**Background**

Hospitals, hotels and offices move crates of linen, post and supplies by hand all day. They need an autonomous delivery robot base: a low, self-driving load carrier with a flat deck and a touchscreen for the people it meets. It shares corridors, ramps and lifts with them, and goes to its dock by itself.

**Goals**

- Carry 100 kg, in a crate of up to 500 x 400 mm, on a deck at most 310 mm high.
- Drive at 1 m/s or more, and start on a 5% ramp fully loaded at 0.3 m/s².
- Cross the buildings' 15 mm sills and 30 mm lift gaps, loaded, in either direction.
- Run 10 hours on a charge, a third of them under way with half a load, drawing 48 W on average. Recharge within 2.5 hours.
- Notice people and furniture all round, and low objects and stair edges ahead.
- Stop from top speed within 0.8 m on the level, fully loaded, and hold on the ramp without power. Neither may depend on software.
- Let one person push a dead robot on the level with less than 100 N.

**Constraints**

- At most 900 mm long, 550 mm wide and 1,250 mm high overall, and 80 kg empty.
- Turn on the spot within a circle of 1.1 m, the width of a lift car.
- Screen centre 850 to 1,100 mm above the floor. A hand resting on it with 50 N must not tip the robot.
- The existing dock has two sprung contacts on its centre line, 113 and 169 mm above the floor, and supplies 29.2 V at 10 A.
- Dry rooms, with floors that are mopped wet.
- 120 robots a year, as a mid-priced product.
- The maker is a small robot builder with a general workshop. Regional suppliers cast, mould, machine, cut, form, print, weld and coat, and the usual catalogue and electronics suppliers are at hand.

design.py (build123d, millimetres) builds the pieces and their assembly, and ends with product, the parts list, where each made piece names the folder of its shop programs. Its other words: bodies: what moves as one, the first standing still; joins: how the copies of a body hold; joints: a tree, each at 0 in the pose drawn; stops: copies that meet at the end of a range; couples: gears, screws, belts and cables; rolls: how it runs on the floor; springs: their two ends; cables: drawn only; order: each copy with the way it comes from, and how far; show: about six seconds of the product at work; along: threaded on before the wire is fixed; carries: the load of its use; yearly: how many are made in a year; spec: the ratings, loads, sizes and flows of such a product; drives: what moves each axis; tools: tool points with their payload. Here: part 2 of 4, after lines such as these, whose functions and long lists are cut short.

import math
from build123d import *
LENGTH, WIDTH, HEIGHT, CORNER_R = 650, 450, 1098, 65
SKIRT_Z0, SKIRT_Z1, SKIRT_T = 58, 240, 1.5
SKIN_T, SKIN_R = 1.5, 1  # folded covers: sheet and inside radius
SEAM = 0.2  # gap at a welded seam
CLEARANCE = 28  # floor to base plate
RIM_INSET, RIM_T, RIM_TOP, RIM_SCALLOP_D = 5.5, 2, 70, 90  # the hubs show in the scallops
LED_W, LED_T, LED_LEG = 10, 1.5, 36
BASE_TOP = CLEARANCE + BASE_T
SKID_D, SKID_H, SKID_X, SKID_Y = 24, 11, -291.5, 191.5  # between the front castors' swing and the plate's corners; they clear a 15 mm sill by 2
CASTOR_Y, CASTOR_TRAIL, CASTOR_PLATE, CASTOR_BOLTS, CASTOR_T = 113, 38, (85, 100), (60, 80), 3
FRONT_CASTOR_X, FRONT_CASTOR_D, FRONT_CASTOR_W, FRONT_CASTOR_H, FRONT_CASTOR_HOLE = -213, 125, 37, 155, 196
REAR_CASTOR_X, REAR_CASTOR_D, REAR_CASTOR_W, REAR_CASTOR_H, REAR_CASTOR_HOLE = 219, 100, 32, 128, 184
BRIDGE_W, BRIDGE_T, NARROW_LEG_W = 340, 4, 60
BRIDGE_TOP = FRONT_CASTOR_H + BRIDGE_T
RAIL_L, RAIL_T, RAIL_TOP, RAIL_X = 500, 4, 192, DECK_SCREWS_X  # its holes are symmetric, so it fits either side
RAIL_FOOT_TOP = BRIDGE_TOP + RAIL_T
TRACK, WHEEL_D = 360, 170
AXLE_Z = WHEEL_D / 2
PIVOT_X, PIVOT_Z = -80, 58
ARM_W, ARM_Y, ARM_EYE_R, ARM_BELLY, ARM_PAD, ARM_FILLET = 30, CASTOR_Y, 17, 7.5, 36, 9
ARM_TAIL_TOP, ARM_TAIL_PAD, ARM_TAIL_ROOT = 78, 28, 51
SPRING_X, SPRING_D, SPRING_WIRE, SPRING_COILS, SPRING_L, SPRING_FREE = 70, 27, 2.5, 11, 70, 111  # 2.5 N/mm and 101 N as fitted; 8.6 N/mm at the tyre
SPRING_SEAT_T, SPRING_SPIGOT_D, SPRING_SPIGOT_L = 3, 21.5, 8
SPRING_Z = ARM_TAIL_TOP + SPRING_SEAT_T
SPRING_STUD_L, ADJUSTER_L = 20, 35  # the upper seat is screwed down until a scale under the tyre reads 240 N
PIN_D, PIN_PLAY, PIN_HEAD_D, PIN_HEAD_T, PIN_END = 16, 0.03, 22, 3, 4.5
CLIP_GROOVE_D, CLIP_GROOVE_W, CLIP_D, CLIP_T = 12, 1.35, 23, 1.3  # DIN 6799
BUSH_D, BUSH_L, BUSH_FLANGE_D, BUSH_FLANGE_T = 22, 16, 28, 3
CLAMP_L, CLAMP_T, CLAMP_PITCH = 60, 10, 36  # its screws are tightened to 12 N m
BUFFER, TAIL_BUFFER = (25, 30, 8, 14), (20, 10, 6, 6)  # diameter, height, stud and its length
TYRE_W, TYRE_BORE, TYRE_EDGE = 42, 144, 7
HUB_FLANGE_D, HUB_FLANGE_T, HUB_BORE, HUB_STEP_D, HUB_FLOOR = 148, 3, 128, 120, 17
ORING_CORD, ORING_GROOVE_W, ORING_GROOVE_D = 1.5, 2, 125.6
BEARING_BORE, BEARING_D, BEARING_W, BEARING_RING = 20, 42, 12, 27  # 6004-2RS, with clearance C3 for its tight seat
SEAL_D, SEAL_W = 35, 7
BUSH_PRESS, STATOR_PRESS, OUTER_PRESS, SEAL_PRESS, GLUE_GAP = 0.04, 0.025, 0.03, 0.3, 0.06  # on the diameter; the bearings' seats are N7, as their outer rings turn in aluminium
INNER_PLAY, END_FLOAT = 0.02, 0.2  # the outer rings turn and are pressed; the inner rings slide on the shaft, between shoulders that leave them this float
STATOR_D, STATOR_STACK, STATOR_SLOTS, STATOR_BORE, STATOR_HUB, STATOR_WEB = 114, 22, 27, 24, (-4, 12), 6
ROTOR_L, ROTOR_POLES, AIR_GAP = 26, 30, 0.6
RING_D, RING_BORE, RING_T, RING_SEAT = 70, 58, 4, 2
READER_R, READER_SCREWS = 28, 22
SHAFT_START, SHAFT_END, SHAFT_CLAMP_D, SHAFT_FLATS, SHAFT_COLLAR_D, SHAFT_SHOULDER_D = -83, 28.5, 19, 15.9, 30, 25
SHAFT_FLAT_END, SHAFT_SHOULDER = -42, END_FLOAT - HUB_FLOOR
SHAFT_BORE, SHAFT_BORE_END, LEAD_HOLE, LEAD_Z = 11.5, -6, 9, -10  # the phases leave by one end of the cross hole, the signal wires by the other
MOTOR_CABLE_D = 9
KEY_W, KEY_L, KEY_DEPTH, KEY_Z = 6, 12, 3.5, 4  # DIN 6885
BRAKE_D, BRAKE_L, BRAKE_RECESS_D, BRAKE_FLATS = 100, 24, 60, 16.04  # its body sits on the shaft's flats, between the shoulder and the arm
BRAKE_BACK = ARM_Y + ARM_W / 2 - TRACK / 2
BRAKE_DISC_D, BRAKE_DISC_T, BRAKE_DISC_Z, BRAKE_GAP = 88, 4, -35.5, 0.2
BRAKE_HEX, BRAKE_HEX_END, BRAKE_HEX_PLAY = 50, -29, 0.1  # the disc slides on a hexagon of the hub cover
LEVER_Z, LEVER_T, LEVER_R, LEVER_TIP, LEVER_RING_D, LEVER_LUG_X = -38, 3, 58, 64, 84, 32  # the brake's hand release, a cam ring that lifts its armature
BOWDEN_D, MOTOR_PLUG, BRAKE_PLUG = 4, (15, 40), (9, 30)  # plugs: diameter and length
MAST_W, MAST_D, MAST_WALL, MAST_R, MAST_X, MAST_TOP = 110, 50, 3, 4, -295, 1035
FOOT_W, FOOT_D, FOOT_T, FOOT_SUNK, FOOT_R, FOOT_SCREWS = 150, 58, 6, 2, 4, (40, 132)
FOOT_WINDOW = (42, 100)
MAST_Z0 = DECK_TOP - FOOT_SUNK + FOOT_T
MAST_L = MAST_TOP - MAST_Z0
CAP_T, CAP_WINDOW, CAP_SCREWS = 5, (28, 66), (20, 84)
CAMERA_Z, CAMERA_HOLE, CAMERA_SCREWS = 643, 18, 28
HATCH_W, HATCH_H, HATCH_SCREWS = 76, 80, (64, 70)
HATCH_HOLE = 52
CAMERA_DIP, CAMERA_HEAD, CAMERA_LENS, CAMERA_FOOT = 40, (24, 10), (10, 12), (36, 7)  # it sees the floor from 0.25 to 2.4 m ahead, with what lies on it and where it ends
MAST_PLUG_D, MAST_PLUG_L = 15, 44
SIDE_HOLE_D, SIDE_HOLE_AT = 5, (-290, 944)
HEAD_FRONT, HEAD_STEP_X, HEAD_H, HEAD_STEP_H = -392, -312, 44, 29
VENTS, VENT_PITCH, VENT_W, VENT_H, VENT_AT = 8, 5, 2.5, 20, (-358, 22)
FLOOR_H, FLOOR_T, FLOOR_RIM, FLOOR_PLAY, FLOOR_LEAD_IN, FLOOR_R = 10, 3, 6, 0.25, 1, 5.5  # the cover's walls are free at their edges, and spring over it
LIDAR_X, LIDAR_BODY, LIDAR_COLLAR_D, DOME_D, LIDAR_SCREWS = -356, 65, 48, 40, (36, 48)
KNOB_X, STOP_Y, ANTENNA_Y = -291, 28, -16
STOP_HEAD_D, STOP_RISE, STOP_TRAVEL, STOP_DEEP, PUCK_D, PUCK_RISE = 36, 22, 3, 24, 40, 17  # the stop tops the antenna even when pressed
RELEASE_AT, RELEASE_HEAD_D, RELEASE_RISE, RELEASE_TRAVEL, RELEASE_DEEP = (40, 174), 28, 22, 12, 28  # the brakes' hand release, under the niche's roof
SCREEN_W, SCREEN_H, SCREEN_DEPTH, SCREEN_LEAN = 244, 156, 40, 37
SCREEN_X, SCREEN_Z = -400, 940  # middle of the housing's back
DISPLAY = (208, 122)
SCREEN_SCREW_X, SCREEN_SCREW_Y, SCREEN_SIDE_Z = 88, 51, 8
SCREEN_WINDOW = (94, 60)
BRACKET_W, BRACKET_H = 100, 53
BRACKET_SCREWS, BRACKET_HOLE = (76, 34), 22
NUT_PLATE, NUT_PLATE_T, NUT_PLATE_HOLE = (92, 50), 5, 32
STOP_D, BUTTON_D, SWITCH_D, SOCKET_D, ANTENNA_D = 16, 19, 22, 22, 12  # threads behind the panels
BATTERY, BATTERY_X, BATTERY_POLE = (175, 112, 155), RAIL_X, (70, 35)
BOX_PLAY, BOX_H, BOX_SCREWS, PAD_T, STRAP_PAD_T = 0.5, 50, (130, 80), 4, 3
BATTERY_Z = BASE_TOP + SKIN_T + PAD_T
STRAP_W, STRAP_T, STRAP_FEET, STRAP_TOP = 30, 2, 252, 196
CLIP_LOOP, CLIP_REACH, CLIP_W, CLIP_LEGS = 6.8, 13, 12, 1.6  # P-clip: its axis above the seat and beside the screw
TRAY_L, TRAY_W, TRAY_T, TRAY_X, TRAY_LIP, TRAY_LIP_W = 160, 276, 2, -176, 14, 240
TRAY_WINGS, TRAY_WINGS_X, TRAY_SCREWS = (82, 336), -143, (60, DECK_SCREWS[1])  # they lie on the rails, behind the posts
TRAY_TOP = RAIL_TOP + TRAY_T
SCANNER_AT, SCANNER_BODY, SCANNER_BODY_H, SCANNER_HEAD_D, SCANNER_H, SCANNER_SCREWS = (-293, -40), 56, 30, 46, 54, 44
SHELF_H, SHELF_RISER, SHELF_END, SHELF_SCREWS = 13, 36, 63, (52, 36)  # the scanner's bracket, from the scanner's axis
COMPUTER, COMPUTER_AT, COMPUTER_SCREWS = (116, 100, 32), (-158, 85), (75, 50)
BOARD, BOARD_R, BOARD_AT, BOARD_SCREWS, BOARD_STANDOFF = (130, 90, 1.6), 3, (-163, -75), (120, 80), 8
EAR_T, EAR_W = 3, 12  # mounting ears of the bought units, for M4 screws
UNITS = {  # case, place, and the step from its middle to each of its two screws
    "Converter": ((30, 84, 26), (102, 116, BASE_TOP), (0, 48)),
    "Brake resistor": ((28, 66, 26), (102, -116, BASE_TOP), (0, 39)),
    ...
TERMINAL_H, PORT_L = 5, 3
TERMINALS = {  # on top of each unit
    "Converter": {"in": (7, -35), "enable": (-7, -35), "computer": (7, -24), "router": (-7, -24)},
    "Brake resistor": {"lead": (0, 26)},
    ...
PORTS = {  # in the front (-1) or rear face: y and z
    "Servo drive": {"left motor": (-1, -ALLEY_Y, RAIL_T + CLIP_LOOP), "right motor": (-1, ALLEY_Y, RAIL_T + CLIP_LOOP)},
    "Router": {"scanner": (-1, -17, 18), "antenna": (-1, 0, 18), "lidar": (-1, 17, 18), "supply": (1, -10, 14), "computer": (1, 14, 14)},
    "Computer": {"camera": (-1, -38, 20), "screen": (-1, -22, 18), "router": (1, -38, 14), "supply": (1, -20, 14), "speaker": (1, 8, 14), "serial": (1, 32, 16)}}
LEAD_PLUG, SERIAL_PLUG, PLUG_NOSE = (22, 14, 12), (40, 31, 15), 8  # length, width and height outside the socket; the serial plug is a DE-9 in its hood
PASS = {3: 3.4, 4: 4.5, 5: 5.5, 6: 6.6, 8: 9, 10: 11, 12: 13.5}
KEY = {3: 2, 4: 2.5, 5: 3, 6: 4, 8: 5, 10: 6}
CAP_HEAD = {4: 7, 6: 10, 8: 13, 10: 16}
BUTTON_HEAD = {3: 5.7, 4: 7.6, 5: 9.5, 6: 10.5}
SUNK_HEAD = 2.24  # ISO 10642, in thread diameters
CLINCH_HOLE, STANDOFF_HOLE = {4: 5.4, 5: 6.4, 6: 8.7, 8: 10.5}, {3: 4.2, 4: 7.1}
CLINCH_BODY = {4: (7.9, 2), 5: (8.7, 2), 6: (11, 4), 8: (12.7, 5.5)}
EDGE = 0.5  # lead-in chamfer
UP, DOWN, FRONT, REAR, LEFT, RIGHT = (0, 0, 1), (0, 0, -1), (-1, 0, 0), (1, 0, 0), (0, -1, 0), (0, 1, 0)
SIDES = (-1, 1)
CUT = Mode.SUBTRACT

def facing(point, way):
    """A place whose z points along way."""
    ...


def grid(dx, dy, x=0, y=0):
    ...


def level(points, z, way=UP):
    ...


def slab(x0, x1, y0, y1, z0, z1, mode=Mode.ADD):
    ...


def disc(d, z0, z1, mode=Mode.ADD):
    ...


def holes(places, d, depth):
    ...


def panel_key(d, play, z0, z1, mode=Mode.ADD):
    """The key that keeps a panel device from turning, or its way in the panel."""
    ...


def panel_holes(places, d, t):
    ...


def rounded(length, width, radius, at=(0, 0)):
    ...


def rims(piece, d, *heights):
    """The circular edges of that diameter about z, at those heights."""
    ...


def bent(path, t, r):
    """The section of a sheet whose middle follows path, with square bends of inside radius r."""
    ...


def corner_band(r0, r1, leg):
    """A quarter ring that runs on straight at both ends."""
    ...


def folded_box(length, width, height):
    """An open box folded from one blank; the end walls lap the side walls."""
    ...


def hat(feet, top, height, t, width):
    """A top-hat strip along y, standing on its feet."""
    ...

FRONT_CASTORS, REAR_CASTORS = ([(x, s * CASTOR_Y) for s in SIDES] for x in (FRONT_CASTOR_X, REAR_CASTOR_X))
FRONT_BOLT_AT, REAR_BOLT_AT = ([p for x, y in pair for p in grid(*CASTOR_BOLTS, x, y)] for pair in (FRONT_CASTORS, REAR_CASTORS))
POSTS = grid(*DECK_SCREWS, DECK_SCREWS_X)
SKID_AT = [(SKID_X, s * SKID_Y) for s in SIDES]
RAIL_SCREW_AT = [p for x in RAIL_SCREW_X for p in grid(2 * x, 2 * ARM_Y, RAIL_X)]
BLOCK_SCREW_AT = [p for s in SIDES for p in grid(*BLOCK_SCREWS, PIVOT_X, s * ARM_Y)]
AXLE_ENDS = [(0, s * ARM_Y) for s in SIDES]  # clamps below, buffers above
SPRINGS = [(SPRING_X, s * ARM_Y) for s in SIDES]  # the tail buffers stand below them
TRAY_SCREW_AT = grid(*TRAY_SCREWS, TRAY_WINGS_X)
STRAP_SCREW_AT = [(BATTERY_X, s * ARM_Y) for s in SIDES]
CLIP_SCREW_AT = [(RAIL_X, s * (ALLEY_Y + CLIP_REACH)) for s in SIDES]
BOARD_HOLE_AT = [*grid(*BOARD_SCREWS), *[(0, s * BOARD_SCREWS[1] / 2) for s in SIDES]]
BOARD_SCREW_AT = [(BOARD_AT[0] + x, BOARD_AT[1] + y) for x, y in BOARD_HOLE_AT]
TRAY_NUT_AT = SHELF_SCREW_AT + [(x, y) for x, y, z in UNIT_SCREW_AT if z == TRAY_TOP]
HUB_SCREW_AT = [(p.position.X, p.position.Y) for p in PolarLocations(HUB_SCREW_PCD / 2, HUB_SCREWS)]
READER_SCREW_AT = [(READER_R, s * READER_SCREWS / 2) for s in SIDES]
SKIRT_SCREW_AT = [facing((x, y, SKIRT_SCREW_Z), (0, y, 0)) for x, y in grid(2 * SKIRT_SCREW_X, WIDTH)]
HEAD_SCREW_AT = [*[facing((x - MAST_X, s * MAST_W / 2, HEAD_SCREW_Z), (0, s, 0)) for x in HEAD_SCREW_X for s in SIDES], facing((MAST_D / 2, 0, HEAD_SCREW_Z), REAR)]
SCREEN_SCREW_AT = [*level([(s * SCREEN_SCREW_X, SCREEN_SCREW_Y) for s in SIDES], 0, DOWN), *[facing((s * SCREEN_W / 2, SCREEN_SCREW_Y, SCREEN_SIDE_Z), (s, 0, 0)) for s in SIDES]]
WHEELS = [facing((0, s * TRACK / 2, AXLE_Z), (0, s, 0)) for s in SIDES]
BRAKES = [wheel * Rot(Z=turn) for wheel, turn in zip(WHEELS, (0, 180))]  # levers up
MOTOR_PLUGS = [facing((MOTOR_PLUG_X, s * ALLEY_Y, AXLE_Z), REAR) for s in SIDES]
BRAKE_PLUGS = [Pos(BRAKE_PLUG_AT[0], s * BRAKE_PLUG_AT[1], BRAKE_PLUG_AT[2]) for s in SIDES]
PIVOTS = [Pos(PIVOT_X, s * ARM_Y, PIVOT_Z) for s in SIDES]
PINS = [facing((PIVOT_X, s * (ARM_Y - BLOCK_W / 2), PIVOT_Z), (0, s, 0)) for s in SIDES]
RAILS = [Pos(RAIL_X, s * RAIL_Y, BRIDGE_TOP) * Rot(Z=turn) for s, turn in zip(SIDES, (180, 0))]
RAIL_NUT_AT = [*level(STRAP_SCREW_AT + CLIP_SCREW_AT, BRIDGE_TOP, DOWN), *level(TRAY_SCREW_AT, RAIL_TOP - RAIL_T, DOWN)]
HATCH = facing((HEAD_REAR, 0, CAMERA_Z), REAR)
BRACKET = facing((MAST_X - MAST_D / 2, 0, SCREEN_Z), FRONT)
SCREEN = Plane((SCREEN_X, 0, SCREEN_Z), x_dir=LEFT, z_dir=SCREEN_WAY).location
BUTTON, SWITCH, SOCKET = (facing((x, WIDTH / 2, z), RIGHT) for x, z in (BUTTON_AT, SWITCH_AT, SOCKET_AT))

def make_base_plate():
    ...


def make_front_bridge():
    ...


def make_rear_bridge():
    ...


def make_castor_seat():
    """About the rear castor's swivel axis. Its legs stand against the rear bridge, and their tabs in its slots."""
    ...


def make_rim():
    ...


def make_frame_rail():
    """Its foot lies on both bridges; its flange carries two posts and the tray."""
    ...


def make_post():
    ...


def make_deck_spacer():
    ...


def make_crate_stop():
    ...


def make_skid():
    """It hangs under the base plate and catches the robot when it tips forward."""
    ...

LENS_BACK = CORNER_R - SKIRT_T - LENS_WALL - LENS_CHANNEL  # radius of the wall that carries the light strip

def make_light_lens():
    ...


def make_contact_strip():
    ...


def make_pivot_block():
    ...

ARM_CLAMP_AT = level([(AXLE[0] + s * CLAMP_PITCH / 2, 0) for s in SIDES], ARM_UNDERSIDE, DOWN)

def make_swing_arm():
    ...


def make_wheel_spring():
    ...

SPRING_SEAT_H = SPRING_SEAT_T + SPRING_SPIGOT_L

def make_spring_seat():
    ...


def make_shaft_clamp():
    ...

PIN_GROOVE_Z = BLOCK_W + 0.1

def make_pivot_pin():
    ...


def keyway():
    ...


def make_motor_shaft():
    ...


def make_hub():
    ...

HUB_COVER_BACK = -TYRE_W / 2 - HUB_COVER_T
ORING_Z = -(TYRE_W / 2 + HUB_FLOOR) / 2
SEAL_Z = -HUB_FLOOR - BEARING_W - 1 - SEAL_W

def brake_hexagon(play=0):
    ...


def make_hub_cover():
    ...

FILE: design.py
# Mast, head and screen

def make_mast():
    with BuildPart() as mast:
        with BuildSketch():
            RectangleRounded(MAST_D, MAST_W, MAST_R)
            RectangleRounded(MAST_D - 2 * MAST_WALL, MAST_W - 2 * MAST_WALL, MAST_R - MAST_WALL, mode=CUT)
        extrude(amount=MAST_L)
        own = Pos(-MAST_X, 0, -MAST_Z0)
        holes([own * HATCH], HATCH_HOLE, MAST_WALL)
        holes([own * HATCH * Pos(p) for p in grid(*HATCH_SCREWS)], 3, MAST_WALL)
        holes([facing((-MAST_D / 2, 0, CAMERA_Z - MAST_Z0), FRONT)], CAMERA_HOLE, MAST_WALL)
        holes([own * BRACKET], BRACKET_HOLE, MAST_WALL)
        holes([own * BRACKET * Pos(p) for p in grid(*BRACKET_SCREWS)], PASS[5], MAST_WALL)
        holes([own * facing((SIDE_HOLE_AT[0], -MAST_W / 2, SIDE_HOLE_AT[1]), LEFT)], SIDE_HOLE_D, MAST_WALL)
    return mast.part


def make_mast_foot():
    with BuildPart() as foot:
        extrude(rounded(FOOT_D, FOOT_W, FOOT_R + 1), amount=FOOT_T)
        holes(level(grid(*FOOT_SCREWS), FOOT_T), PASS[6], FOOT_T)
        extrude(rounded(*FOOT_WINDOW, FOOT_R), amount=FOOT_T, mode=CUT)
    return foot.part


def make_mast_cap():
    with BuildPart() as cap:
        extrude(rounded(MAST_D - 2 * MAST_WALL - SEAM, MAST_W - 2 * MAST_WALL - SEAM, 2), amount=-CAP_T)
        extrude(rounded(*CAP_WINDOW, FLOOR_R), amount=-CAP_T, mode=CUT)
        holes(level(grid(*CAP_SCREWS), 0), 4, CAP_T)
    return cap.part


def make_nut_plate():
    """It lies inside the mast's front wall and takes the screen bracket's screws."""
    with BuildPart() as plate:
        extrude(rounded(*NUT_PLATE, 3), amount=NUT_PLATE_T)
        holes([Pos(Z=NUT_PLATE_T)], NUT_PLATE_HOLE, NUT_PLATE_T)
        holes(level(grid(*BRACKET_SCREWS), NUT_PLATE_T), 5, NUT_PLATE_T)
    return plate.part


def make_hatch():
    with BuildPart() as hatch:
        extrude(rounded(HATCH_W, HATCH_H, 3), amount=SKIN_T)
        holes(level(grid(*HATCH_SCREWS) + grid(CAMERA_SCREWS, CAMERA_SCREWS), SKIN_T), PASS[3], SKIN_T)
    return hatch.part


FLOOR_X = (HEAD_FRONT - MAST_X + SKIN_T + FLOOR_PLAY, MAST_D / 2 - SKIN_T - FLOOR_PLAY)
FLOOR_W = MAST_W - 2 * (SKIN_T + FLOOR_PLAY)


def floor_outline():
    return rounded(FLOOR_X[1] - FLOOR_X[0], FLOOR_W, 2, (sum(FLOOR_X) / 2, 0))


def floor_pocket():
    length = FLOOR_X[1] - FLOOR_X[0] + 2 * FLOOR_RIM  # open to the front
    return rounded(length, FLOOR_W - 2 * FLOOR_RIM, FLOOR_R, (FLOOR_X[1] - FLOOR_RIM - length / 2, 0))


def make_head_floor():
    """It carries the dome lidar and spreads its heat."""
    with BuildPart() as floor:
        extrude(floor_outline(), amount=FLOOR_H)
        chamfer(floor.edges().group_by(Axis.Z)[-1], FLOOR_LEAD_IN)
        extrude(Plane.XY.offset(FLOOR_T) * floor_pocket(), amount=FLOOR_H, mode=CUT)
        extrude(rounded(*CAP_WINDOW, FLOOR_R), amount=FLOOR_T, mode=CUT)
        holes(level(grid(*CAP_SCREWS), FLOOR_T), PASS[4], FLOOR_T)
        holes(level(grid(*LIDAR_SCREWS, LIDAR_X - MAST_X), FLOOR_T), PASS[3], FLOOR_T)
        holes(HEAD_SCREW_AT, 3, SKIN_T + FLOOR_PLAY + FLOOR_RIM)
    return floor.part


def make_head_cover():
    t, bend = SKIN_T, SKIN_T + SKIN_R
    front, step, rear, half = HEAD_FRONT - MAST_X, HEAD_STEP_X - MAST_X, MAST_D / 2, MAST_W / 2
    with BuildPart() as cover:
        path = [(front + t / 2, 0), (front + t / 2, HEAD_H - t / 2), (step - t / 2, HEAD_H - t / 2), (step - t / 2, HEAD_STEP_H - t / 2), (rear - t / 2, HEAD_STEP_H - t / 2), (rear - t / 2, 0)]
        extrude(Plane.XZ * bent(path, t, SKIN_R), amount=half - t - SEAM, both=True)
        for s in SIDES:  # corner reliefs
            slab(front, step, s * (half - bend), s * half, HEAD_H - bend, HEAD_H, CUT)
        path = [(t / 2 - half, 0), (t / 2 - half, HEAD_H - t / 2), (half - t / 2, HEAD_H - t / 2), (half - t / 2, 0)]
        extrude(Plane.YZ.offset(front + bend) * bent(path, t, SKIN_R), amount=step - front - 2 * bend, dir=REAR)
        for s in SIDES:  # the sides lap the front, the step and the back
            slab(front, step, s * (half - t), s * half, 0, HEAD_H - bend)
            slab(step, rear, s * (half - t), s * half, 0, HEAD_STEP_H)
        with BuildSketch(Plane.XZ):
            with Locations((VENT_AT[0] - MAST_X, VENT_AT[1])), GridLocations(VENT_PITCH, 0, VENTS, 1):
                SlotOverall(VENT_H, VENT_W, rotation=90)
        extrude(amount=half, both=True, mode=CUT)
        holes(level([(LIDAR_X - MAST_X, 0)], HEAD_H), LIDAR_COLLAR_D + 1, t)
        panel_holes(level([(KNOB_X - MAST_X, STOP_Y)], HEAD_STEP_H), STOP_D, t)
        panel_holes(level([(KNOB_X - MAST_X, ANTENNA_Y)], HEAD_STEP_H), ANTENNA_D, t)
        holes(HEAD_SCREW_AT, PASS[3], t)
    return cover.part


def make_screen_housing():
    with BuildPart() as housing:
        folded_box(SCREEN_W, SCREEN_H, SCREEN_DEPTH)
        extrude(rounded(*SCREEN_WINDOW, 5), amount=SKIN_T, mode=CUT)
        holes(SCREEN_SCREW_AT, PASS[4], SKIN_T)
    return housing.part


def make_screen_bracket():
    """A wedge-shaped box whose slanted rim is welded to the housing's back."""
    reach, slope = MAST_X - MAST_D / 2 - SCREEN_X, math.tan(math.radians(SCREEN_LEAN))
    with BuildPart() as bracket:
        folded_box(BRACKET_W, BRACKET_H, reach + BRACKET_H)
        split(bisect_by=Plane(BRACKET.inverse() * SCREEN), keep=Keep.BOTTOM)
        for s in SIDES:  # the laser cuts the ends of the upper and lower walls square
            wall = (s * BRACKET_H / 2, s * (BRACKET_H / 2 - SKIN_T))
            slab(SKIN_T - BRACKET_W / 2, BRACKET_W / 2 - SKIN_T, *wall, reach + slope * min(wall), reach + BRACKET_H, CUT)
        holes(level(grid(*BRACKET_SCREWS), SKIN_T), PASS[5], SKIN_T)
        holes([Pos(Z=SKIN_T)], BRACKET_HOLE, SKIN_T)
    return bracket.part


# Battery mounts and electronics tray

def make_battery_box():
    with BuildPart() as box:
        folded_box(*(size + 2 * (SKIN_T + BOX_PLAY) for size in BATTERY[:2]), BOX_H)
        holes(level(grid(*BOX_SCREWS), SKIN_T), PASS[5], SKIN_T)
    return box.part


def make_battery_pad():
    with BuildPart() as pad:
        extrude(rounded(BATTERY[0] - 4, BATTERY[1] - 4, 5), amount=PAD_T)
        holes(level(grid(*BOX_SCREWS), PAD_T), BUTTON_HEAD[5] + 2.5, PAD_T)
    return pad.part


def make_strap_pad():
    with BuildPart() as pad:
        extrude(rounded(STRAP_W, BATTERY[1] - 15, 3), amount=STRAP_PAD_T)
    return pad.part


STRAP_SQUEEZE = 0.4
STRAP_H = BATTERY_Z + BATTERY[2] + STRAP_PAD_T - STRAP_SQUEEZE + STRAP_T - RAIL_FOOT_TOP


def make_battery_strap():
    with BuildPart() as strap:
        hat(STRAP_FEET, STRAP_TOP, STRAP_H, STRAP_T, STRAP_W)
        holes(level([(0, y) for _, y in STRAP_SCREW_AT], STRAP_T), PASS[5], STRAP_T)
    return strap.part


def make_tray():
    def own(points):
        return level([(x - TRAY_X, y) for x, y in points], TRAY_T)

    lip = TRAY_L / 2 + 2 * TRAY_T
    with BuildPart() as tray:
        extrude(rounded(TRAY_L, TRAY_W, 5), amount=TRAY_T)
        extrude(rounded(*TRAY_WINGS, 5, (TRAY_WINGS_X - TRAY_X, 0)), amount=TRAY_T)
        path = [(-lip, TRAY_T - TRAY_LIP), (-lip, TRAY_T / 2), (lip, TRAY_T / 2), (lip, TRAY_T - TRAY_LIP)]
        extrude(Plane.XZ * bent(path, TRAY_T, TRAY_T), amount=TRAY_LIP_W / 2, both=True)
        holes(own(TRAY_SCREW_AT), PASS[5], TRAY_T)
        holes(own(grid(*COMPUTER_SCREWS, *COMPUTER_AT)), PASS[4], TRAY_T)
        holes(own(BOARD_SCREW_AT), STANDOFF_HOLE[3], TRAY_T)
        holes(own(TRAY_NUT_AT), CLINCH_HOLE[4], TRAY_T)
    return tray.part


def make_scanner_bracket():
    """It holds the scanner out in front of the tray, over the niche."""
    t = TRAY_T
    with BuildPart() as bracket:
        path = [(-SCANNER_BODY / 2, SHELF_H - t / 2), (SHELF_RISER, SHELF_H - t / 2), (SHELF_RISER, t / 2), (SHELF_END, t / 2)]
        extrude(Plane.XZ * bent(path, t, t), amount=SCANNER_BODY / 2, both=True)
        holes(level(grid(SCANNER_SCREWS, SCANNER_SCREWS), SHELF_H), PASS[3], t)
        with BuildSketch():  # slots, to set the scanner's heading
            with Locations((SHELF_SCREWS[0], 0)), GridLocations(0, SHELF_SCREWS[1], 1, 2):
                SlotOverall(1.5 * PASS[4], PASS[4])
        extrude(amount=t, mode=CUT)
    return bracket.part


def make_control_board():
    with BuildPart() as board:
        extrude(rounded(*BOARD[:2], BOARD_R), amount=BOARD[2])
        holes(level(BOARD_HOLE_AT, BOARD[2]), 3.2, BOARD[2])
    return board.part


# Bought: running gear

CASTOR_CROWN, CASTOR_HUB, CASTOR_AXLE, CASTOR_RACE = -14, 44, 10, 64


def castor_axle(d, height):
    return facing((CASTOR_TRAIL, 0, d / 2 - height), RIGHT)


def make_castor_plate():
    with BuildPart() as plate:
        extrude(rounded(*CASTOR_PLATE, 7.5), amount=-CASTOR_T)
        holes(level(grid(*CASTOR_BOLTS), 0), PASS[8], CASTOR_T)
        disc(CASTOR_RACE - 6, -CASTOR_T, -8)  # upper ball race
        disc(12, -CASTOR_T, CASTOR_CROWN - CASTOR_T - 0.2)  # king pin
        disc(18, CASTOR_CROWN - CASTOR_T - 0.2, CASTOR_CROWN - 2 * CASTOR_T)
    return plate.part


def make_castor_fork(d, height):
    half, top, r, axle = (CASTOR_HUB + CASTOR_T) / 2, CASTOR_CROWN - CASTOR_T / 2, CASTOR_RACE / 2, d / 2 - height
    with BuildPart() as fork:
        extrude(Plane.YZ * bent([(-half, -height), (-half, top), (half, top), (half, -height)], CASTOR_T, 4), amount=d, both=True)
        with BuildSketch(Plane.XZ):
            Polygon((-r, CASTOR_CROWN), (-r, CASTOR_CROWN - 11), (CASTOR_TRAIL - 8, axle - 12), (CASTOR_TRAIL + 13, axle - 12), (CASTOR_TRAIL + 13, axle + 8), (r, CASTOR_CROWN), align=None)
        extrude(amount=d, both=True, mode=Mode.INTERSECT)
        disc(CASTOR_RACE - 4, CASTOR_CROWN, -8.1)  # lower ball race
        disc(12.2, -height, 0, CUT)
        with Locations(castor_axle(d, height)):  # riveted axle
            disc(CASTOR_AXLE, -half, half)
            for s in SIDES:
                disc(16, s * half, s * (half + 5))
    return fork.part


def make_castor_wheel(d, width):
    with BuildPart() as wheel:
        disc(d, -width / 2, width / 2)
        fillet(wheel.edges().filter_by(GeomType.CIRCLE), 6)
        for s in SIDES:
            disc(d - 32, s * 7, s * width, CUT)
        disc(22, 0.2 - CASTOR_HUB / 2, CASTOR_HUB / 2 - 0.2)
        disc(CASTOR_AXLE + 0.1, -CASTOR_HUB, CASTOR_HUB, CUT)
    return wheel.part


def ring(outer, bore, z0, z1):
    with BuildPart() as piece:
        disc(outer, z0, z1)
        disc(bore, z0, z1, CUT)
    return piece.part


def make_tyre():
    with BuildPart() as tyre:
        disc(WHEEL_D, -TYRE_W / 2, TYRE_W / 2)
        fillet(tyre.edges().filter_by(GeomType.CIRCLE), TYRE_EDGE)
        disc(TYRE_BORE + GLUE_GAP, -TYRE_W / 2, TYRE_W / 2, CUT)
    return tyre.part


def make_stator():
    with BuildPart() as stator:
        disc(STATOR_D, -STATOR_STACK / 2, STATOR_STACK / 2)
        with PolarLocations(STATOR_D / 2, STATOR_SLOTS):
            Box(8, 2.5, STATOR_STACK, mode=CUT)
        with PolarLocations(STATOR_D / 2 - 10.5, STATOR_SLOTS, 180 / STATOR_SLOTS):  # coils
            Box(12, 8.5, STATOR_STACK + 8)
        for s in SIDES:
            disc(STATOR_D - 38, s * STATOR_WEB / 2, s * STATOR_STACK / 2, CUT)
        disc(STATOR_BORE + 12, *STATOR_HUB)
        disc(STATOR_BORE, *STATOR_HUB, CUT)
        slab(-KEY_W / 2, KEY_W / 2, 0, STATOR_BORE / 2 - KEY_DEPTH + KEY_W + 0.3, *STATOR_HUB, CUT)
        holes(level(READER_SCREW_AT, STATOR_WEB / 2), 3, STATOR_WEB)
    return stator.part


def make_rotor():
    bore = STATOR_D + 2 * AIR_GAP
    with BuildPart() as rotor:
        disc(HUB_BORE - GLUE_GAP, -ROTOR_L / 2, ROTOR_L / 2)
        disc(bore, -ROTOR_L / 2, ROTOR_L / 2, CUT)
        with PolarLocations(bore / 2, ROTOR_POLES):  # gaps between the magnets
            Box(6, 1.5, ROTOR_L, mode=CUT)
    return rotor.part


READER_FACE = RING_T - HUB_FLOOR - RING_SEAT + 1


def make_encoder_reader():
    with BuildPart() as reader:
        extrude(Plane.XY.offset(-STATOR_WEB / 2) * rounded(10, READER_SCREWS + 8, 3, (READER_R, 0)), amount=-3)
        slab(READER_R - 5, READER_R + 7, -6, 6, -STATOR_WEB / 2, READER_FACE)
        holes(level(READER_SCREW_AT, -STATOR_WEB / 2), PASS[3], 3)
    return reader.part


def make_brake_body():
    """Magnet, springs, armature and cover plate, as one, with a lug for the release cable on either side of the lever."""
    with BuildPart() as body:
        disc(BRAKE_D, BRAKE_BACK, BRAKE_BACK + BRAKE_L)
        chamfer(body.edges().filter_by(GeomType.CIRCLE), 1)
        disc(BRAKE_RECESS_D, SHAFT_FLAT_END, BRAKE_BACK + BRAKE_L, CUT)
        disc(BRAKE_DISC_D + 2, BRAKE_DISC_Z - BRAKE_GAP / 2, BRAKE_DISC_Z + BRAKE_DISC_T + BRAKE_GAP / 2, CUT)
        slot = (LEVER_Z - (LEVER_T + BRAKE_GAP) / 2, LEVER_Z + (LEVER_T + BRAKE_GAP) / 2)
        disc(LEVER_RING_D + BRAKE_GAP, *slot, CUT)
        slab(-20, 20, 0, BRAKE_D, *slot, CUT)
        with GridLocations(2 * LEVER_LUG_X, 0, 2, 1):
            slab(-3, 3, 35, LEVER_TIP, LEVER_Z - 4, LEVER_Z + 4)
        holes([facing((BRAKE_D / 2, LEVER_R, LEVER_Z), REAR)], BOWDEN_D, BRAKE_D)
        with BuildSketch(Plane.XY.offset(BRAKE_BACK)):
            Circle(SHAFT_CLAMP_D / 2 + 0.02)
            Rectangle(BRAKE_D, BRAKE_FLATS, mode=Mode.INTERSECT)
        extrude(amount=BRAKE_L, mode=CUT)
    return body.part


def make_brake_lever():
    with BuildPart() as lever:
        with BuildSketch(Plane.XY.offset(LEVER_Z)):
            Circle(LEVER_RING_D / 2)
            RectangleRounded(10, LEVER_TIP, 4, align=(Align.CENTER, Align.MIN))
            Circle(BRAKE_RECESS_D / 2, mode=CUT)
        extrude(amount=LEVER_T / 2, both=True)
    return lever.part


def make_brake_disc():
    with BuildPart() as lining:
        disc(BRAKE_DISC_D, 0, BRAKE_DISC_T)
        extrude(brake_hexagon(BRAKE_HEX_PLAY), amount=BRAKE_DISC_T, mode=CUT)
    return lining.part


def make_key():
    with BuildPart() as key:
        extrude(keyway(), amount=KEY_W)
    return key.part


def make_shaft_seal():
    with BuildPart() as seal:
        disc(SEAL_D + SEAL_PRESS, 0, SEAL_W)
        disc(SEAL_D - 4, 2, SEAL_W, CUT)
        disc(BEARING_BORE + 4, 0, SEAL_W - 2)  # lip
        disc(BEARING_BORE - INNER_PLAY, 0, SEAL_W, CUT)
    return seal.part


def make_cable_seal():
    """It shuts the shaft's bore round the motor cable and grips it."""
    with BuildPart() as seal:
        disc(SHAFT_BORE + 0.6, 0, 10)
        disc(SHAFT_BORE + 4, -3, 0)
        disc(MOTOR_CABLE_D, -3, 10, CUT)
    return seal.part


def make_o_ring():
    with BuildPart() as o_ring:
        Torus((125 + ORING_CORD) / 2, ORING_CORD / 2)
    return o_ring.part


def make_bush():
    with BuildPart() as bush:
        disc(BUSH_D + BUSH_PRESS, BUSH_FLANGE_T - BUSH_L, 0)
        disc(BUSH_FLANGE_D, 0, BUSH_FLANGE_T)
        disc(PIN_D + 0.02, -BUSH_L, BUSH_L, CUT)
        chamfer(rims(bush, BUSH_D, BUSH_FLANGE_T - BUSH_L), 0.4)
    return bush.part


def make_circlip():
    """Open toward -x."""
    with BuildPart() as clip:
        with BuildSketch():
            Circle(CLIP_D / 2)
            Circle(CLIP_GROOVE_D / 2, mode=CUT)
            Rectangle(CLIP_D, 0.88 * CLIP_GROOVE_D, align=(Align.MAX, Align.CENTER), mode=CUT)
        extrude(amount=CLIP_T)
    return clip.part


def make_buffer(d, height, stud, length):
    with BuildPart() as buffer:
        disc(d, -height, 0)
        fillet(buffer.edges().sort_by(Axis.Z)[0], 2)
        disc(stud, 0, length)
    return buffer.part


def make_cable_clip():
    """About its screw; the cable runs along x."""
    with BuildPart() as clip:
        extrude(rounded(CLIP_W, CLIP_REACH + 6, 2, (0, 3 - CLIP_REACH / 2)), amount=CLIP_LEGS)
        with Locations(facing((0, -CLIP_REACH, CLIP_LOOP), REAR)):
            disc(2 * CLIP_LOOP, -CLIP_W / 2, CLIP_W / 2)
            disc(MOTOR_CABLE_D, -CLIP_W / 2, CLIP_W / 2, CUT)
        disc(5.3, 0, CLIP_LEGS, CUT)
    return clip.part


# Bought: electrics

def make_battery():
    length, width, height = BATTERY
    with BuildPart() as battery:
        extrude(rounded(length, width, 6), amount=height)
        fillet(battery.edges().group_by(Axis.Z)[-1], 3)
        with Locations(*[(BATTERY_POLE[0], s * BATTERY_POLE[1]) for s in SIDES], (-BATTERY_POLE[0], -BATTERY_POLE[1])):  # poles and data socket
            disc(16, height, height + TERMINAL_H)
    return battery.part


def plug_size(name):
    return SERIAL_PLUG if name == "serial" else LEAD_PLUG


def sockets(unit, length):
    for name, (end, y, z) in PORTS.get(unit, {}).items():
        _, width, height = plug_size(name)
        with Locations(facing((end * (length / 2 + PORT_L), y, z), (end, 0, 0))):
            slab(1 - width / 2, width / 2 - 1, 1 - height / 2, height / 2 - 1, -PORT_L, 0)
            if unit != "Servo drive":
                slab(2.9 - width / 2, width / 2 - 2.9, 2.9 - height / 2, height / 2 - 2.9, -PLUG_NOSE - 0.5, 0, CUT)


def socket_at(unit, name):
    """The mouth of a socket, facing out."""
    (length, _, _), (x, y, z) = (COMPUTER, (*COMPUTER_AT, TRAY_TOP)) if unit == "Computer" else UNITS[unit][:2]
    end, dy, dz = PORTS[unit][name]
    return facing((x + end * (length / 2 + PORT_L), y + dy, z + dz), (end, 0, 0))


def make_lead_plug(length, width, height):
    with BuildPart() as plug:
        extrude(rounded(width, height, 2), amount=length)
        chamfer(plug.edges().group_by(Axis.Z)[-1], 1.5)
        slab(3 - width / 2, width / 2 - 3, 3 - height / 2, height / 2 - 3, -PLUG_NOSE, 0)
    return plug.part


def cased_unit(name):
    """The case of a bought unit, with its two ears, its terminals and its sockets."""
    (length, width, height), _, (dx, dy) = UNITS[name]
    extrude(rounded(length, width, 2), amount=height)
    extrude(rounded(2 * dx + EAR_W, 2 * dy + EAR_W, 3), amount=EAR_T)
    holes(level([(s * dx, s * dy) for s in SIDES], EAR_T), PASS[4], EAR_T)
    for x, y in TERMINALS[name].values():
        slab(x - 4.5, x + 4.5, y - 4.5, y + 4.5, height, height + TERMINAL_H)
    sockets(name, length)
    return length, width, height


def make_servo_drive():
    with BuildPart() as drive:
        _, width, height = cased_unit("Servo drive")
        with Locations((0, 0, height)), GridLocations(8, 0, 8, 1):  # cooling fins
            Box(4, width, 12, mode=CUT)
    return drive.part


def make_brake_resistor():
    with BuildPart() as resistor:
        _, width, height = cased_unit("Brake resistor")
        with Locations((0, 0, height)), GridLocations(18, 0, 2, 1):
            Box(4, width, 14, mode=CUT)
    return resistor.part


def make_speaker():
    with BuildPart() as speaker:
        length, _, _ = cased_unit("Speaker")
        disc(length - 6, 0, 3, CUT)  # the cone faces the sound holes
    return speaker.part


def make_converter():
    with BuildPart() as converter:
        length, _, height = cased_unit("Converter")
        with Locations((0, 13, height)), GridLocations(0, 7, 1, 4):
            Box(length, 3.5, 14, mode=CUT)
    return converter.part


def make_fuse_block():
    with BuildPart() as block:
        _, _, height = cased_unit("Fuse block")
        with Locations((0, 0, height + 3)), GridLocations(0, 12, 1, 4):  # blade fuses
            Box(19, 5, 6)
    return block.part


def plain_unit(name):
    with BuildPart() as unit:
        cased_unit(name)
    return unit.part


def make_computer():
    length, width, height = COMPUTER
    with BuildPart() as computer:
        extrude(rounded(length, width, 4), amount=height)
        with Locations((0, 0, height)), GridLocations(0, 8, 1, 11):  # cooling fins
            Box(length, 4, 10, mode=CUT)
        sockets("Computer", length)
        holes(level(grid(*COMPUTER_SCREWS), 0, DOWN), 4, 8)
    return computer.part


SCANNER_SOCKET = facing((SCANNER_BODY / 2 + PORT_L, 15, 8), REAR)


def make_scanner():
    with BuildPart() as scanner:
        extrude(rounded(SCANNER_BODY, SCANNER_BODY, 6), amount=SCANNER_BODY_H)
        disc(SCANNER_HEAD_D, SCANNER_BODY_H, SCANNER_H)
        fillet(scanner.edges().sort_by(Axis.Z)[-1], 3)
        with Locations(SCANNER_SOCKET):
            disc(12, -PORT_L, 0)
        holes(level(grid(SCANNER_SCREWS, SCANNER_SCREWS), 0, DOWN), 3, 8)
    return scanner.part


LIDAR_H = HEIGHT - MAST_TOP - FLOOR_T
DOME_Z = HEAD_H - FLOOR_T + 1


def make_lidar_body():
    with BuildPart() as body:
        extrude(rounded(LIDAR_BODY, LIDAR_BODY, 6), amount=DOME_Z - 5)
        with Locations((0, 0, 18)), GridLocations(6, LIDAR_BODY, 8, 2):  # cooling fins
            Box(3, 6, 26, mode=CUT)
        disc(LIDAR_COLLAR_D, DOME_Z - 5, DOME_Z)
        chamfer(body.edges().sort_by(Axis.Z)[-1], 1)
        with Locations(facing((LIDAR_BODY / 2, 4, 14), REAR)):  # M12 socket
            disc(12, 0, 5)
        holes(level(grid(*LIDAR_SCREWS), 0, DOWN), 3, 7)
    return body.part


def make_lidar_dome():
    rise = LIDAR_H - DOME_Z
    with BuildPart() as dome:
        with BuildSketch(Plane.XZ):
            Ellipse(DOME_D / 2, rise)
            Rectangle(DOME_D, rise, align=Align.MIN, mode=Mode.INTERSECT)
        revolve(axis=Axis.Z)
    return dome.part


CAMERA_EYE = Pos(0, 2, MAST_WALL - MAST_D) * Rot(X=180 - CAMERA_DIP)  # just behind the mast's hole, looking along z
CAMERA_LEAD = CAMERA_EYE * Pos(-CAMERA_HEAD[0] / 2, 0, -CAMERA_LENS[1] - CAMERA_HEAD[1] / 2)

def make_camera():
    (side, depth), (lens_d, lens_l), (foot, foot_t) = CAMERA_HEAD, CAMERA_LENS, CAMERA_FOOT
    with BuildPart() as camera:
        extrude(rounded(foot, foot, 3), amount=-foot_t)
        slab(-5, 5, 6, 16, 0, -30)  # stem
        with Locations(CAMERA_EYE):
            disc(lens_d, -lens_l, 0)
            slab(-side / 2, side / 2, -side / 2, side / 2, -lens_l - depth, -lens_l)
        holes(level(grid(CAMERA_SCREWS, CAMERA_SCREWS), 0), 3, foot_t)
    return camera.part


MONITOR_BACK, GLASS_T, DISPLAY_T, DISPLAY_PLAY = 14, 2, 5, 1
GLASS_PLAY, MONITOR_RAIL_PLAY = 1, 0.4  # a side, in the folded housing


def make_touchscreen():
    half_w, half_h, rail = SCREEN_W / 2 - SKIN_T - GLASS_PLAY, SCREEN_H / 2 - SKIN_T - GLASS_PLAY, SCREEN_W / 2 - SKIN_T - MONITOR_RAIL_PLAY
    with BuildPart() as monitor:
        extrude(Plane.XY.offset(SCREEN_DEPTH) * rounded(2 * half_w, 2 * half_h, 2), amount=-GLASS_T)
        slab(4 - half_w, half_w - 4, 4 - half_h, half_h - 4, MONITOR_BACK, SCREEN_DEPTH - GLASS_T)
        slab(-rail, rail, SCREEN_SCREW_Y - 7, SCREEN_SCREW_Y + 7, SKIN_T + SKIN_R + 0.5, MONITOR_BACK + 2)  # mounting rail
        with Locations(*grid(2 * SCREEN_SCREW_X, 2 * SCREEN_SCREW_Y)):
            disc(12, SKIN_T, MONITOR_BACK)
        slab(-8, 8, -13, -3, MONITOR_BACK - 4, MONITOR_BACK)  # socket
        extrude(Plane.XY.offset(SCREEN_DEPTH) * rounded(*(size + 2 * DISPLAY_PLAY for size in DISPLAY), DISPLAY_PLAY), amount=-DISPLAY_T, mode=CUT)
        holes(SCREEN_SCREW_AT, 4, 11)
    return monitor.part


def make_display():
    with BuildPart() as display:
        slab(-DISPLAY[0] / 2, DISPLAY[0] / 2, -DISPLAY[1] / 2, DISPLAY[1] / 2, SCREEN_DEPTH - DISPLAY_T, SCREEN_DEPTH)
    return display.part


def make_light_strip():
    with BuildPart() as strip:
        extrude(corner_band(LENS_BACK, LENS_BACK + LED_T, LED_LEG), amount=LED_W / 2, both=True)
    return strip.part


PANEL_THREAD_L, PANEL_DEEP, PANEL_TAB_L = 12, 36, 5


def panel_body(d, collar_h, deep, tabs=2):
    """The barrel of a panel device: a collar in front, a key, a thread, and its terminals behind."""
    disc(d + 4, 0, collar_h)
    panel_key(d, 0.2, 0, 0.2 - SKIN_T)
    disc(d, -PANEL_THREAD_L, 0)
    disc(d - 2, PANEL_TAB_L - deep, 0)
    with Locations((0, 0, PANEL_TAB_L / 2 - deep)), GridLocations(d / 2, 0, tabs, 1):
        Box(1, d / 4 if tabs > 1 else d - 6, PANEL_TAB_L)


def make_stop_body():
    with BuildPart() as body:
        panel_body(STOP_D, 3, STOP_DEEP)
        disc(12.2, -3, 3, CUT)
        disc(14.2, -4 - STOP_TRAVEL, -3, CUT)
    return body.part


def make_stop_head():
    with BuildPart() as head:
        disc(STOP_HEAD_D, 3 + STOP_TRAVEL, STOP_RISE)
        fillet(head.edges().sort_by(Axis.Z)[-1], 4)
        fillet(head.edges().sort_by(Axis.Z)[0], 1.5)
        disc(12, -3, 3 + STOP_TRAVEL)
        disc(14, -4, -3)  # retaining collar
    return head.part


RELEASE_WIRES, RELEASE_END = 6, 8 + RELEASE_TRAVEL  # the two cables hook into the knob's collar


def make_release_body():
    with BuildPart() as body:
        panel_body(STOP_D, 3, RELEASE_DEEP, 1)
        disc(6.2, -6, 3, CUT)
        disc(10.2, -RELEASE_END, -6, CUT)
        holes(level([(s * RELEASE_WIRES / 2, 0) for s in SIDES], -RELEASE_END), BOWDEN_D, RELEASE_DEEP)
    return body.part


def make_release_knob():
    with BuildPart() as knob:
        disc(RELEASE_HEAD_D, RELEASE_RISE - 8, RELEASE_RISE)
        fillet(knob.edges().filter_by(GeomType.CIRCLE), 3)
        disc(6, -RELEASE_END, RELEASE_RISE)
        disc(10, -RELEASE_END, 2 - RELEASE_END)  # retaining collar
    return knob.part


BUTTON_TRAVEL = 2.5


def make_button_body():
    with BuildPart() as body:
        panel_body(BUTTON_D, 2, PANEL_DEEP)
        chamfer(body.edges().sort_by(Axis.Z)[-1], 0.8)
        disc(14.7, -3, 2, CUT)
        disc(16.7, -4 - BUTTON_TRAVEL, -3, CUT)
    return body.part


def make_button_cap():
    with BuildPart() as cap:
        disc(14.5, -3, 5)
        fillet(cap.edges().sort_by(Axis.Z)[-1], 1)
        disc(16.5, -4, -3)  # retaining collar
    return cap.part


SWITCH_POLES, SWITCH_THREAD = level([(s * SWITCH_D / 4, 0) for s in SIDES], PANEL_TAB_L - PANEL_DEEP, DOWN), 7
SWITCH_LUGS = [SWITCH * place * Rot(Z=-90) for place in SWITCH_POLES]  # flat on the poles, their barrels up and clear of the rail


def make_switch_body():
    with BuildPart() as body:
        panel_body(SWITCH_D, 3, PANEL_DEEP, 1)  # a barrier between its poles
        holes(SWITCH_POLES, 4, SWITCH_THREAD)
        disc(10.1, -6, 3, CUT)
        disc(14.1, -8, -5.9, CUT)
    return body.part


def make_switch_knob():
    with BuildPart() as knob:
        disc(24, 6, 30)
        fillet(knob.edges().filter_by(GeomType.CIRCLE), 8)
        disc(10, -8, 8)
        disc(14, -8, -6)  # retaining collar
    return knob.part


def make_charging_socket():
    with BuildPart() as socket:
        panel_body(SOCKET_D, 3, PANEL_DEEP)
        disc(SOCKET_D - 2, 3, 10)
        disc(SOCKET_D - 5, -5, 10, CUT)
        with GridLocations(8, 0, 2, 1):
            disc(2.5, -5, 7)
    return socket.part


def make_socket_cap():
    with BuildPart() as cap:
        disc(SOCKET_D + 2, 3, 20)
        chamfer(cap.edges().sort_by(Axis.Z)[-1], 8)
        disc(SOCKET_D - 2.4, 3, 10, CUT)  # stretched over the socket
    return cap.part


def make_antenna():
    with BuildPart() as antenna:
        disc(PUCK_D, 3, PUCK_RISE)
        fillet(antenna.edges().sort_by(Axis.Z)[-1], 2)
        disc(26, 0, 3)
        disc(ANTENNA_D, -PANEL_THREAD_L, 0)
    return antenna.part


def make_grommet():
    with BuildPart() as grommet:
        disc(BRACKET_HOLE, -MAST_WALL, SKIN_T)
        for z in (-MAST_WALL - 2, SKIN_T):
            disc(BRACKET_HOLE + 4, z, z + 2)
        fillet(rims(grommet, BRACKET_HOLE + 4, -MAST_WALL - 2, SKIN_T + 2), 1.5)
        disc(BRACKET_HOLE - 6, -MAST_WALL - 2, SKIN_T + 2, CUT)
    return grommet.part


def make_line_plug(d, length):
    with BuildPart() as pair:
        disc(0.8 * d, -length / 2, length / 2)
        chamfer(pair.edges().filter_by(GeomType.CIRCLE), d / 10)
        disc(d, -6, 6)  # coupling ring
    return pair.part


LUG_T, LUG_L, LUG_BARREL, SWITCH_LUG_BARREL = 0.8, 18, 5.5, 7


def make_ring_terminal(barrel_d):
    with BuildPart() as lug:
        disc(9, 0, LUG_T)
        slab(-10, 0, -2.5, 2.5, 0, LUG_T)
        with Locations(facing((-8, 0, (barrel_d + EDGE) / 2), FRONT)):  # crimp barrel
            disc(barrel_d, 0, LUG_L - 8)
        disc(4.3, 0, LUG_T, CUT)
    return lug.part


# Bought: fasteners

def key_socket(d, top, depth):
    with BuildSketch(Plane.XY.offset(top)) as hexagon:
        RegularPolygon(KEY[d] / 2, 6, major_radius=False)
    extrude(hexagon.sketch, amount=-depth, mode=CUT)


def make_cap_screw(d, length):
    with BuildPart() as screw:
        disc(CAP_HEAD[d], 0, d)
        disc(d, -length, 0)
        chamfer(rims(screw, d, -length) + rims(screw, CAP_HEAD[d], d), d / 10)
        key_socket(d, d, 0.55 * d)
    return screw.part


def make_button_screw(d, length):
    r, h = BUTTON_HEAD[d] / 2, 0.55 * d
    with BuildPart() as screw:
        with BuildSketch(Plane.XZ):
            with BuildLine():
                Polyline((0.4 * r, h), (0, h), (0, -length), (0.4 * d, -length), (d / 2, d / 10 - length), (d / 2, 0), (r, 0), (r, 0.15 * h))
                RadiusArc((r, 0.15 * h), (0.4 * r, h), -1.3 * r)
            make_face()
        revolve(axis=Axis.Z)
        key_socket(d, h, 0.6 * h)
    return screw.part


def make_sunk_screw(d, length):
    r = SUNK_HEAD * d / 2
    with BuildPart() as screw:
        with BuildSketch(Plane.XZ):
            Polygon((0, 0), (0, -length), (0.4 * d, -length), (d / 2, d / 10 - length), (d / 2, d / 2 - r), (r, 0), align=None)
        revolve(axis=Axis.Z)
        key_socket(d, 0, 0.44 * d)
    return screw.part


def make_set_screw(d, length):
    with BuildPart() as screw:
        disc(d, -length, 0)
        chamfer(rims(screw, d, -length), 0.6)
        key_socket(6, 0, d)
    return screw.part


def make_nut(d, flats, height):
    with BuildPart() as nut:
        with BuildSketch():
            RegularPolygon(flats / 2, 6, major_radius=False)
            Circle(d / 2, mode=CUT)
        extrude(amount=height)
    return nut.part


def make_lock_nut():
    with BuildPart() as nut:
        with BuildSketch():
            RegularPolygon(6.5, 6, major_radius=False)
        extrude(amount=6.8)
        disc(12, 6.8, 9.2)  # nylon insert
        disc(8, 0, 9.2, CUT)
    return nut.part


def make_clinch_nut(d):
    body, height = CLINCH_BODY[d]
    with BuildPart() as nut:
        disc(body, 0, height)
        disc(CLINCH_HOLE[d], -0.9, 0)
        disc(d, -0.9, height, CUT)
    return nut.part


def behind(place, t=SKIN_T):
    """The place of a nut on the back of a panel."""
    return place * facing((0, 0, -t), DOWN)


def unit_at(name):
    return Pos(UNITS[name][1])


if __name__ == "__main__":
    post, spacer, rail, lens, strip = make_post(), make_deck_spacer(), make_frame_rail(), make_light_lens(), make_contact_strip()
    block, arm, clamp, pin, seat = make_pivot_block(), make_swing_arm(), make_shaft_clamp(), make_pivot_pin(), make_castor_seat()
    shaft, hub, hub_cover, stator, rotor, tyre = make_motor_shaft(), make_hub(), make_hub_cover(), make_stator(), make_rotor(), make_tyre()
    reader, key, seal, o_ring, bush, circlip = make_encoder_reader(), make_key(), make_shaft_seal(), make_o_ring(), make_bush(), make_circlip()
    inner_ring, outer_ring = ring(BEARING_RING, BEARING_BORE, 0, BEARING_W), ring(BEARING_D, BEARING_RING + 0.1, 0, BEARING_W)
    magnet_ring, brake_body, brake_disc = ring(RING_D, RING_BORE, 0, RING_T), make_brake_body(), make_brake_disc()
    castor_plate, buffer, tail_buffer = make_castor_plate(), make_buffer(*BUFFER), make_buffer(*TAIL_BUFFER)
    castor_fork, castor_wheel = make_castor_fork(FRONT_CASTOR_D, FRONT_CASTOR_H), make_castor_wheel(FRONT_CASTOR_D, FRONT_CASTOR_W)
    rear_fork, rear_wheel = make_castor_fork(REAR_CASTOR_D, REAR_CASTOR_H), make_castor_wheel(REAR_CASTOR_D, REAR_CASTOR_W)
    light_strip, stop_body, stop_head, lug = make_light_strip(), make_stop_body(), make_stop_head(), make_ring_terminal(LUG_BARREL)
    cable_seal, cable_clip, mast_plug = make_cable_seal(), make_cable_clip(), make_line_plug(MAST_PLUG_D, MAST_PLUG_L)
    motor_plug, brake_plug, lead_plug, switch_lug = make_line_plug(*MOTOR_PLUG), make_line_plug(*BRAKE_PLUG), make_lead_plug(*LEAD_PLUG), make_ring_terminal(SWITCH_LUG_BARREL)
    spring, spring_seat, brake_lever = make_wheel_spring(), make_spring_seat(), make_brake_lever()
    stud, adjuster, jam_nut = make_set_screw(8, SPRING_STUD_L), make_set_screw(8, ADJUSTER_L), make_nut(8, 13, 6.8)
    clinch_4, clinch_5, clinch_6, clinch_8 = (make_clinch_nut(d) for d in (4, 5, 6, 8))
    lock_nut, stop_nut, panel_nut = make_lock_nut(), make_nut(STOP_D, 19, 3), make_nut(SWITCH_D, 25, 3)
    standoff_3, standoff_4 = ring(STANDOFF_HOLE[3], 3, 0, BOARD_STANDOFF), ring(STANDOFF_HOLE[4], 4, 0, RIM_INSET + RIM_T - SKIRT_T)
    m3x6, m3x8, m4x8, m4x12, m5x8, m5x10, m6x16 = (make_button_screw(*size) for size in ((3, 6), (3, 8), (4, 8), (4, 12), (5, 8), (5, 10), (6, 16)))
    cap_m4x6, cap_m4x8, cap_m6x12, cap_m8x12, cap_m8x25, cap_m10x16 = (make_cap_screw(*size) for size in ((4, 6), (4, 8), (6, 12), (8, 12), (8, 25), (10, 16)))
    sunk_m4x10, sunk_m5x25, sunk_m6x16, sunk_m10x55 = (make_sunk_screw(*size) for size in ((4, 10), (5, 25), (6, 16), (10, 55)))
    crate_stop, skid = make_crate_stop(), make_skid()
    front_castors, rear_castors = level(FRONT_CASTORS, FRONT_CASTOR_H), level(REAR_CASTORS, REAR_CASTOR_H)
    upper_seats = level(SPRINGS, SPRING_Z + SPRING_L + SPRING_SEAT_T, DOWN)
    bearings = [w * Pos(Z=z) for w in WHEELS for z in (-HUB_FLOOR - BEARING_W, HUB_FLOOR)]

    assembly = Compound(children=[
        Pos(Z=CLEARANCE) * make_base_plate(),  # Base plate-1
        Pos() * make_front_bridge(),  # Front bridge-1
        Pos() * make_rear_bridge(),  # Rear bridge-1
        *[p * seat for p in rear_castors],  # Castor seat
        *[p * clinch_6 for p in level(RAIL_SCREW_AT, BRIDGE_TOP - BRIDGE_T, DOWN)],  # Bridge nut
        Pos(Z=CLEARANCE) * make_rim(),  # Rim-1
        *[p * Pos(Z=-RIM_INSET - RIM_T) * standoff_4 for p in SKIRT_SCREW_AT],  # Skirt standoff
        *[p * castor_plate for p in front_castors],  # Castor plate
        *[p * castor_fork for p in front_castors],  # Castor fork
        *[p * castor_axle(FRONT_CASTOR_D, FRONT_CASTOR_H) * castor_wheel for p in front_castors],  # Castor wheel
        *[p * castor_plate for p in rear_castors],  # Rear castor plate
        *[p * rear_fork for p in rear_castors],  # Rear castor fork
        *[p * castor_axle(REAR_CASTOR_D, REAR_CASTOR_H) * rear_wheel for p in rear_castors],  # Rear castor wheel
        *[p * cap_m8x12 for p in level(FRONT_BOLT_AT, FRONT_CASTOR_H - CASTOR_T, DOWN) + level(REAR_BOLT_AT, REAR_CASTOR_H - CASTOR_T, DOWN)],  # Castor bolt
        *[p * clinch_8 for p in level(FRONT_BOLT_AT, BRIDGE_TOP) + level(REAR_BOLT_AT, REAR_CASTOR_H + BRIDGE_T)],  # Castor nut
        *[p * rail for p in RAILS],  # Frame rail
        *[p * clinch_5 for p in RAIL_NUT_AT],  # Rail nut
        *[p * cap_m6x12 for p in level(RAIL_SCREW_AT, RAIL_FOOT_TOP)],  # Rail screw
        *[p * post for p in level(POSTS, RAIL_TOP)],  # Post
        *[p * cap_m10x16 for p in level(POSTS, RAIL_TOP - RAIL_T, DOWN)],  # Post screw
        *[p * buffer for p in level(AXLE_ENDS, BRIDGE_TOP)],  # Buffer
        *[p * lock_nut for p in level(AXLE_ENDS, RAIL_FOOT_TOP)],  # Buffer nut
        *[p * tail_buffer for p in level(SPRINGS, BASE_TOP, DOWN)],  # Tail buffer
        *[Pos(PIVOT_X, s * ARM_Y, BASE_TOP) * block for s in SIDES],  # Pivot block
        *[p * sunk_m6x16 for p in level(BLOCK_SCREW_AT, CLEARANCE, DOWN)],  # Base screw
        *[p * skid for p in level(SKID_AT, CLEARANCE)],  # Skid
        *[p * sunk_m6x16 for p in level(SKID_AT, CLEARANCE - SKID_H, DOWN)],  # Skid screw
        *[p * pin for p in PINS],  # Pivot pin
        *[p * Pos(Z=PIN_GROOVE_Z) * Rot(Z=-s * 90) * circlip for p, s in zip(PINS, SIDES)],  # Circlip
        *[p * arm for p in PIVOTS],  # Swing arm
        *[p * facing((0, s * ARM_W / 2, 0), (0, s, 0)) * bush for p in PIVOTS for s in SIDES],  # Bush
        *[p * clamp for p in level(AXLE_ENDS, AXLE_Z - SHAFT_FLATS / 2)],  # Shaft clamp
        *[p * q * Pos(Z=SHAFT_FLATS / 2 - ARM_BELLY + CLAMP_T) * cap_m8x25 for p in PIVOTS for q in ARM_CLAMP_AT],  # Clamp screw
        *[p * spring_seat for p in level(SPRINGS, ARM_TAIL_TOP) + upper_seats],  # Spring seat
        *[p * stud for p in level(SPRINGS, ARM_TAIL_TOP + SPRING_SEAT_H)],  # Spring stud
        *[p * spring for p in level(SPRINGS, SPRING_Z)],  # Wheel spring
        *[p * adjuster for p in level(SPRINGS, SPRING_Z + SPRING_L - SPRING_SPIGOT_L + ADJUSTER_L)],  # Spring adjuster
        *[p * jam_nut for p in level(SPRINGS, RAIL_FOOT_TOP)],  # Adjuster nut
        *[w * shaft for w in WHEELS],  # Motor shaft
        *[w * Pos(Z=SHAFT_START) * cable_seal for w in WHEELS],  # Cable seal
        *[w * key for w in WHEELS],  # Key
        *[w * stator for w in WHEELS],  # Stator
        *[w * reader for w in WHEELS],  # Encoder reader
        *[w * p * m3x8 for w in WHEELS for p in level(READER_SCREW_AT, -STATOR_WEB / 2 - 3, DOWN)],  # Reader screw
        *[p * inner_ring for p in bearings],  # Bearing inner ring
        *[p * outer_ring for p in bearings],  # Bearing outer ring
        *[w * hub for w in WHEELS],  # Hub
        *[w * rotor for w in WHEELS],  # Rotor
        *[w * tyre for w in WHEELS],  # Tyre
        *[w * hub_cover for w in WHEELS],  # Hub cover
        *[w * Pos(Z=-HUB_FLOOR - RING_SEAT) * magnet_ring for w in WHEELS],  # Encoder ring
        *[w * Pos(Z=SEAL_Z) * seal for w in WHEELS],  # Shaft seal
        *[w * Pos(Z=ORING_Z) * o_ring for w in WHEELS],  # O-ring
        *[w * p * m4x12 for w in WHEELS for p in level(HUB_SCREW_AT, HUB_COVER_BACK, DOWN)],  # Hub screw
        *[p * brake_body for p in BRAKES],  # Brake body
        *[p * brake_lever for p in BRAKES],  # Brake lever
        *[w * Pos(Z=BRAKE_DISC_Z) * brake_disc for w in WHEELS],  # Brake disc
        *[p * motor_plug for p in MOTOR_PLUGS],  # Motor plug
        *[p * brake_plug for p in BRAKE_PLUGS],  # Brake plug
        *[p * Rot(Z=turn) * cable_clip for p, turn in zip(level(CLIP_SCREW_AT, RAIL_FOOT_TOP), (180, 0))],  # Cable clip
        *[p * m5x8 for p in level(CLIP_SCREW_AT, RAIL_FOOT_TOP + CLIP_LEGS)],  # Clip screw
        unit_at("Servo drive") * make_servo_drive(),  # Servo drive-1
        unit_at("Brake resistor") * make_brake_resistor(),  # Brake resistor-1
        unit_at("Speaker") * make_speaker(),  # Speaker-1
        unit_at("Router") * plain_unit("Router"),  # Router-1
        unit_at("Converter") * make_converter(),  # Converter-1
        unit_at("Main fuse") * plain_unit("Main fuse"),  # Main fuse-1
        unit_at("Fuse block") * make_fuse_block(),  # Fuse block-1
        unit_at("Contactor") * plain_unit("Contactor"),  # Contactor-1
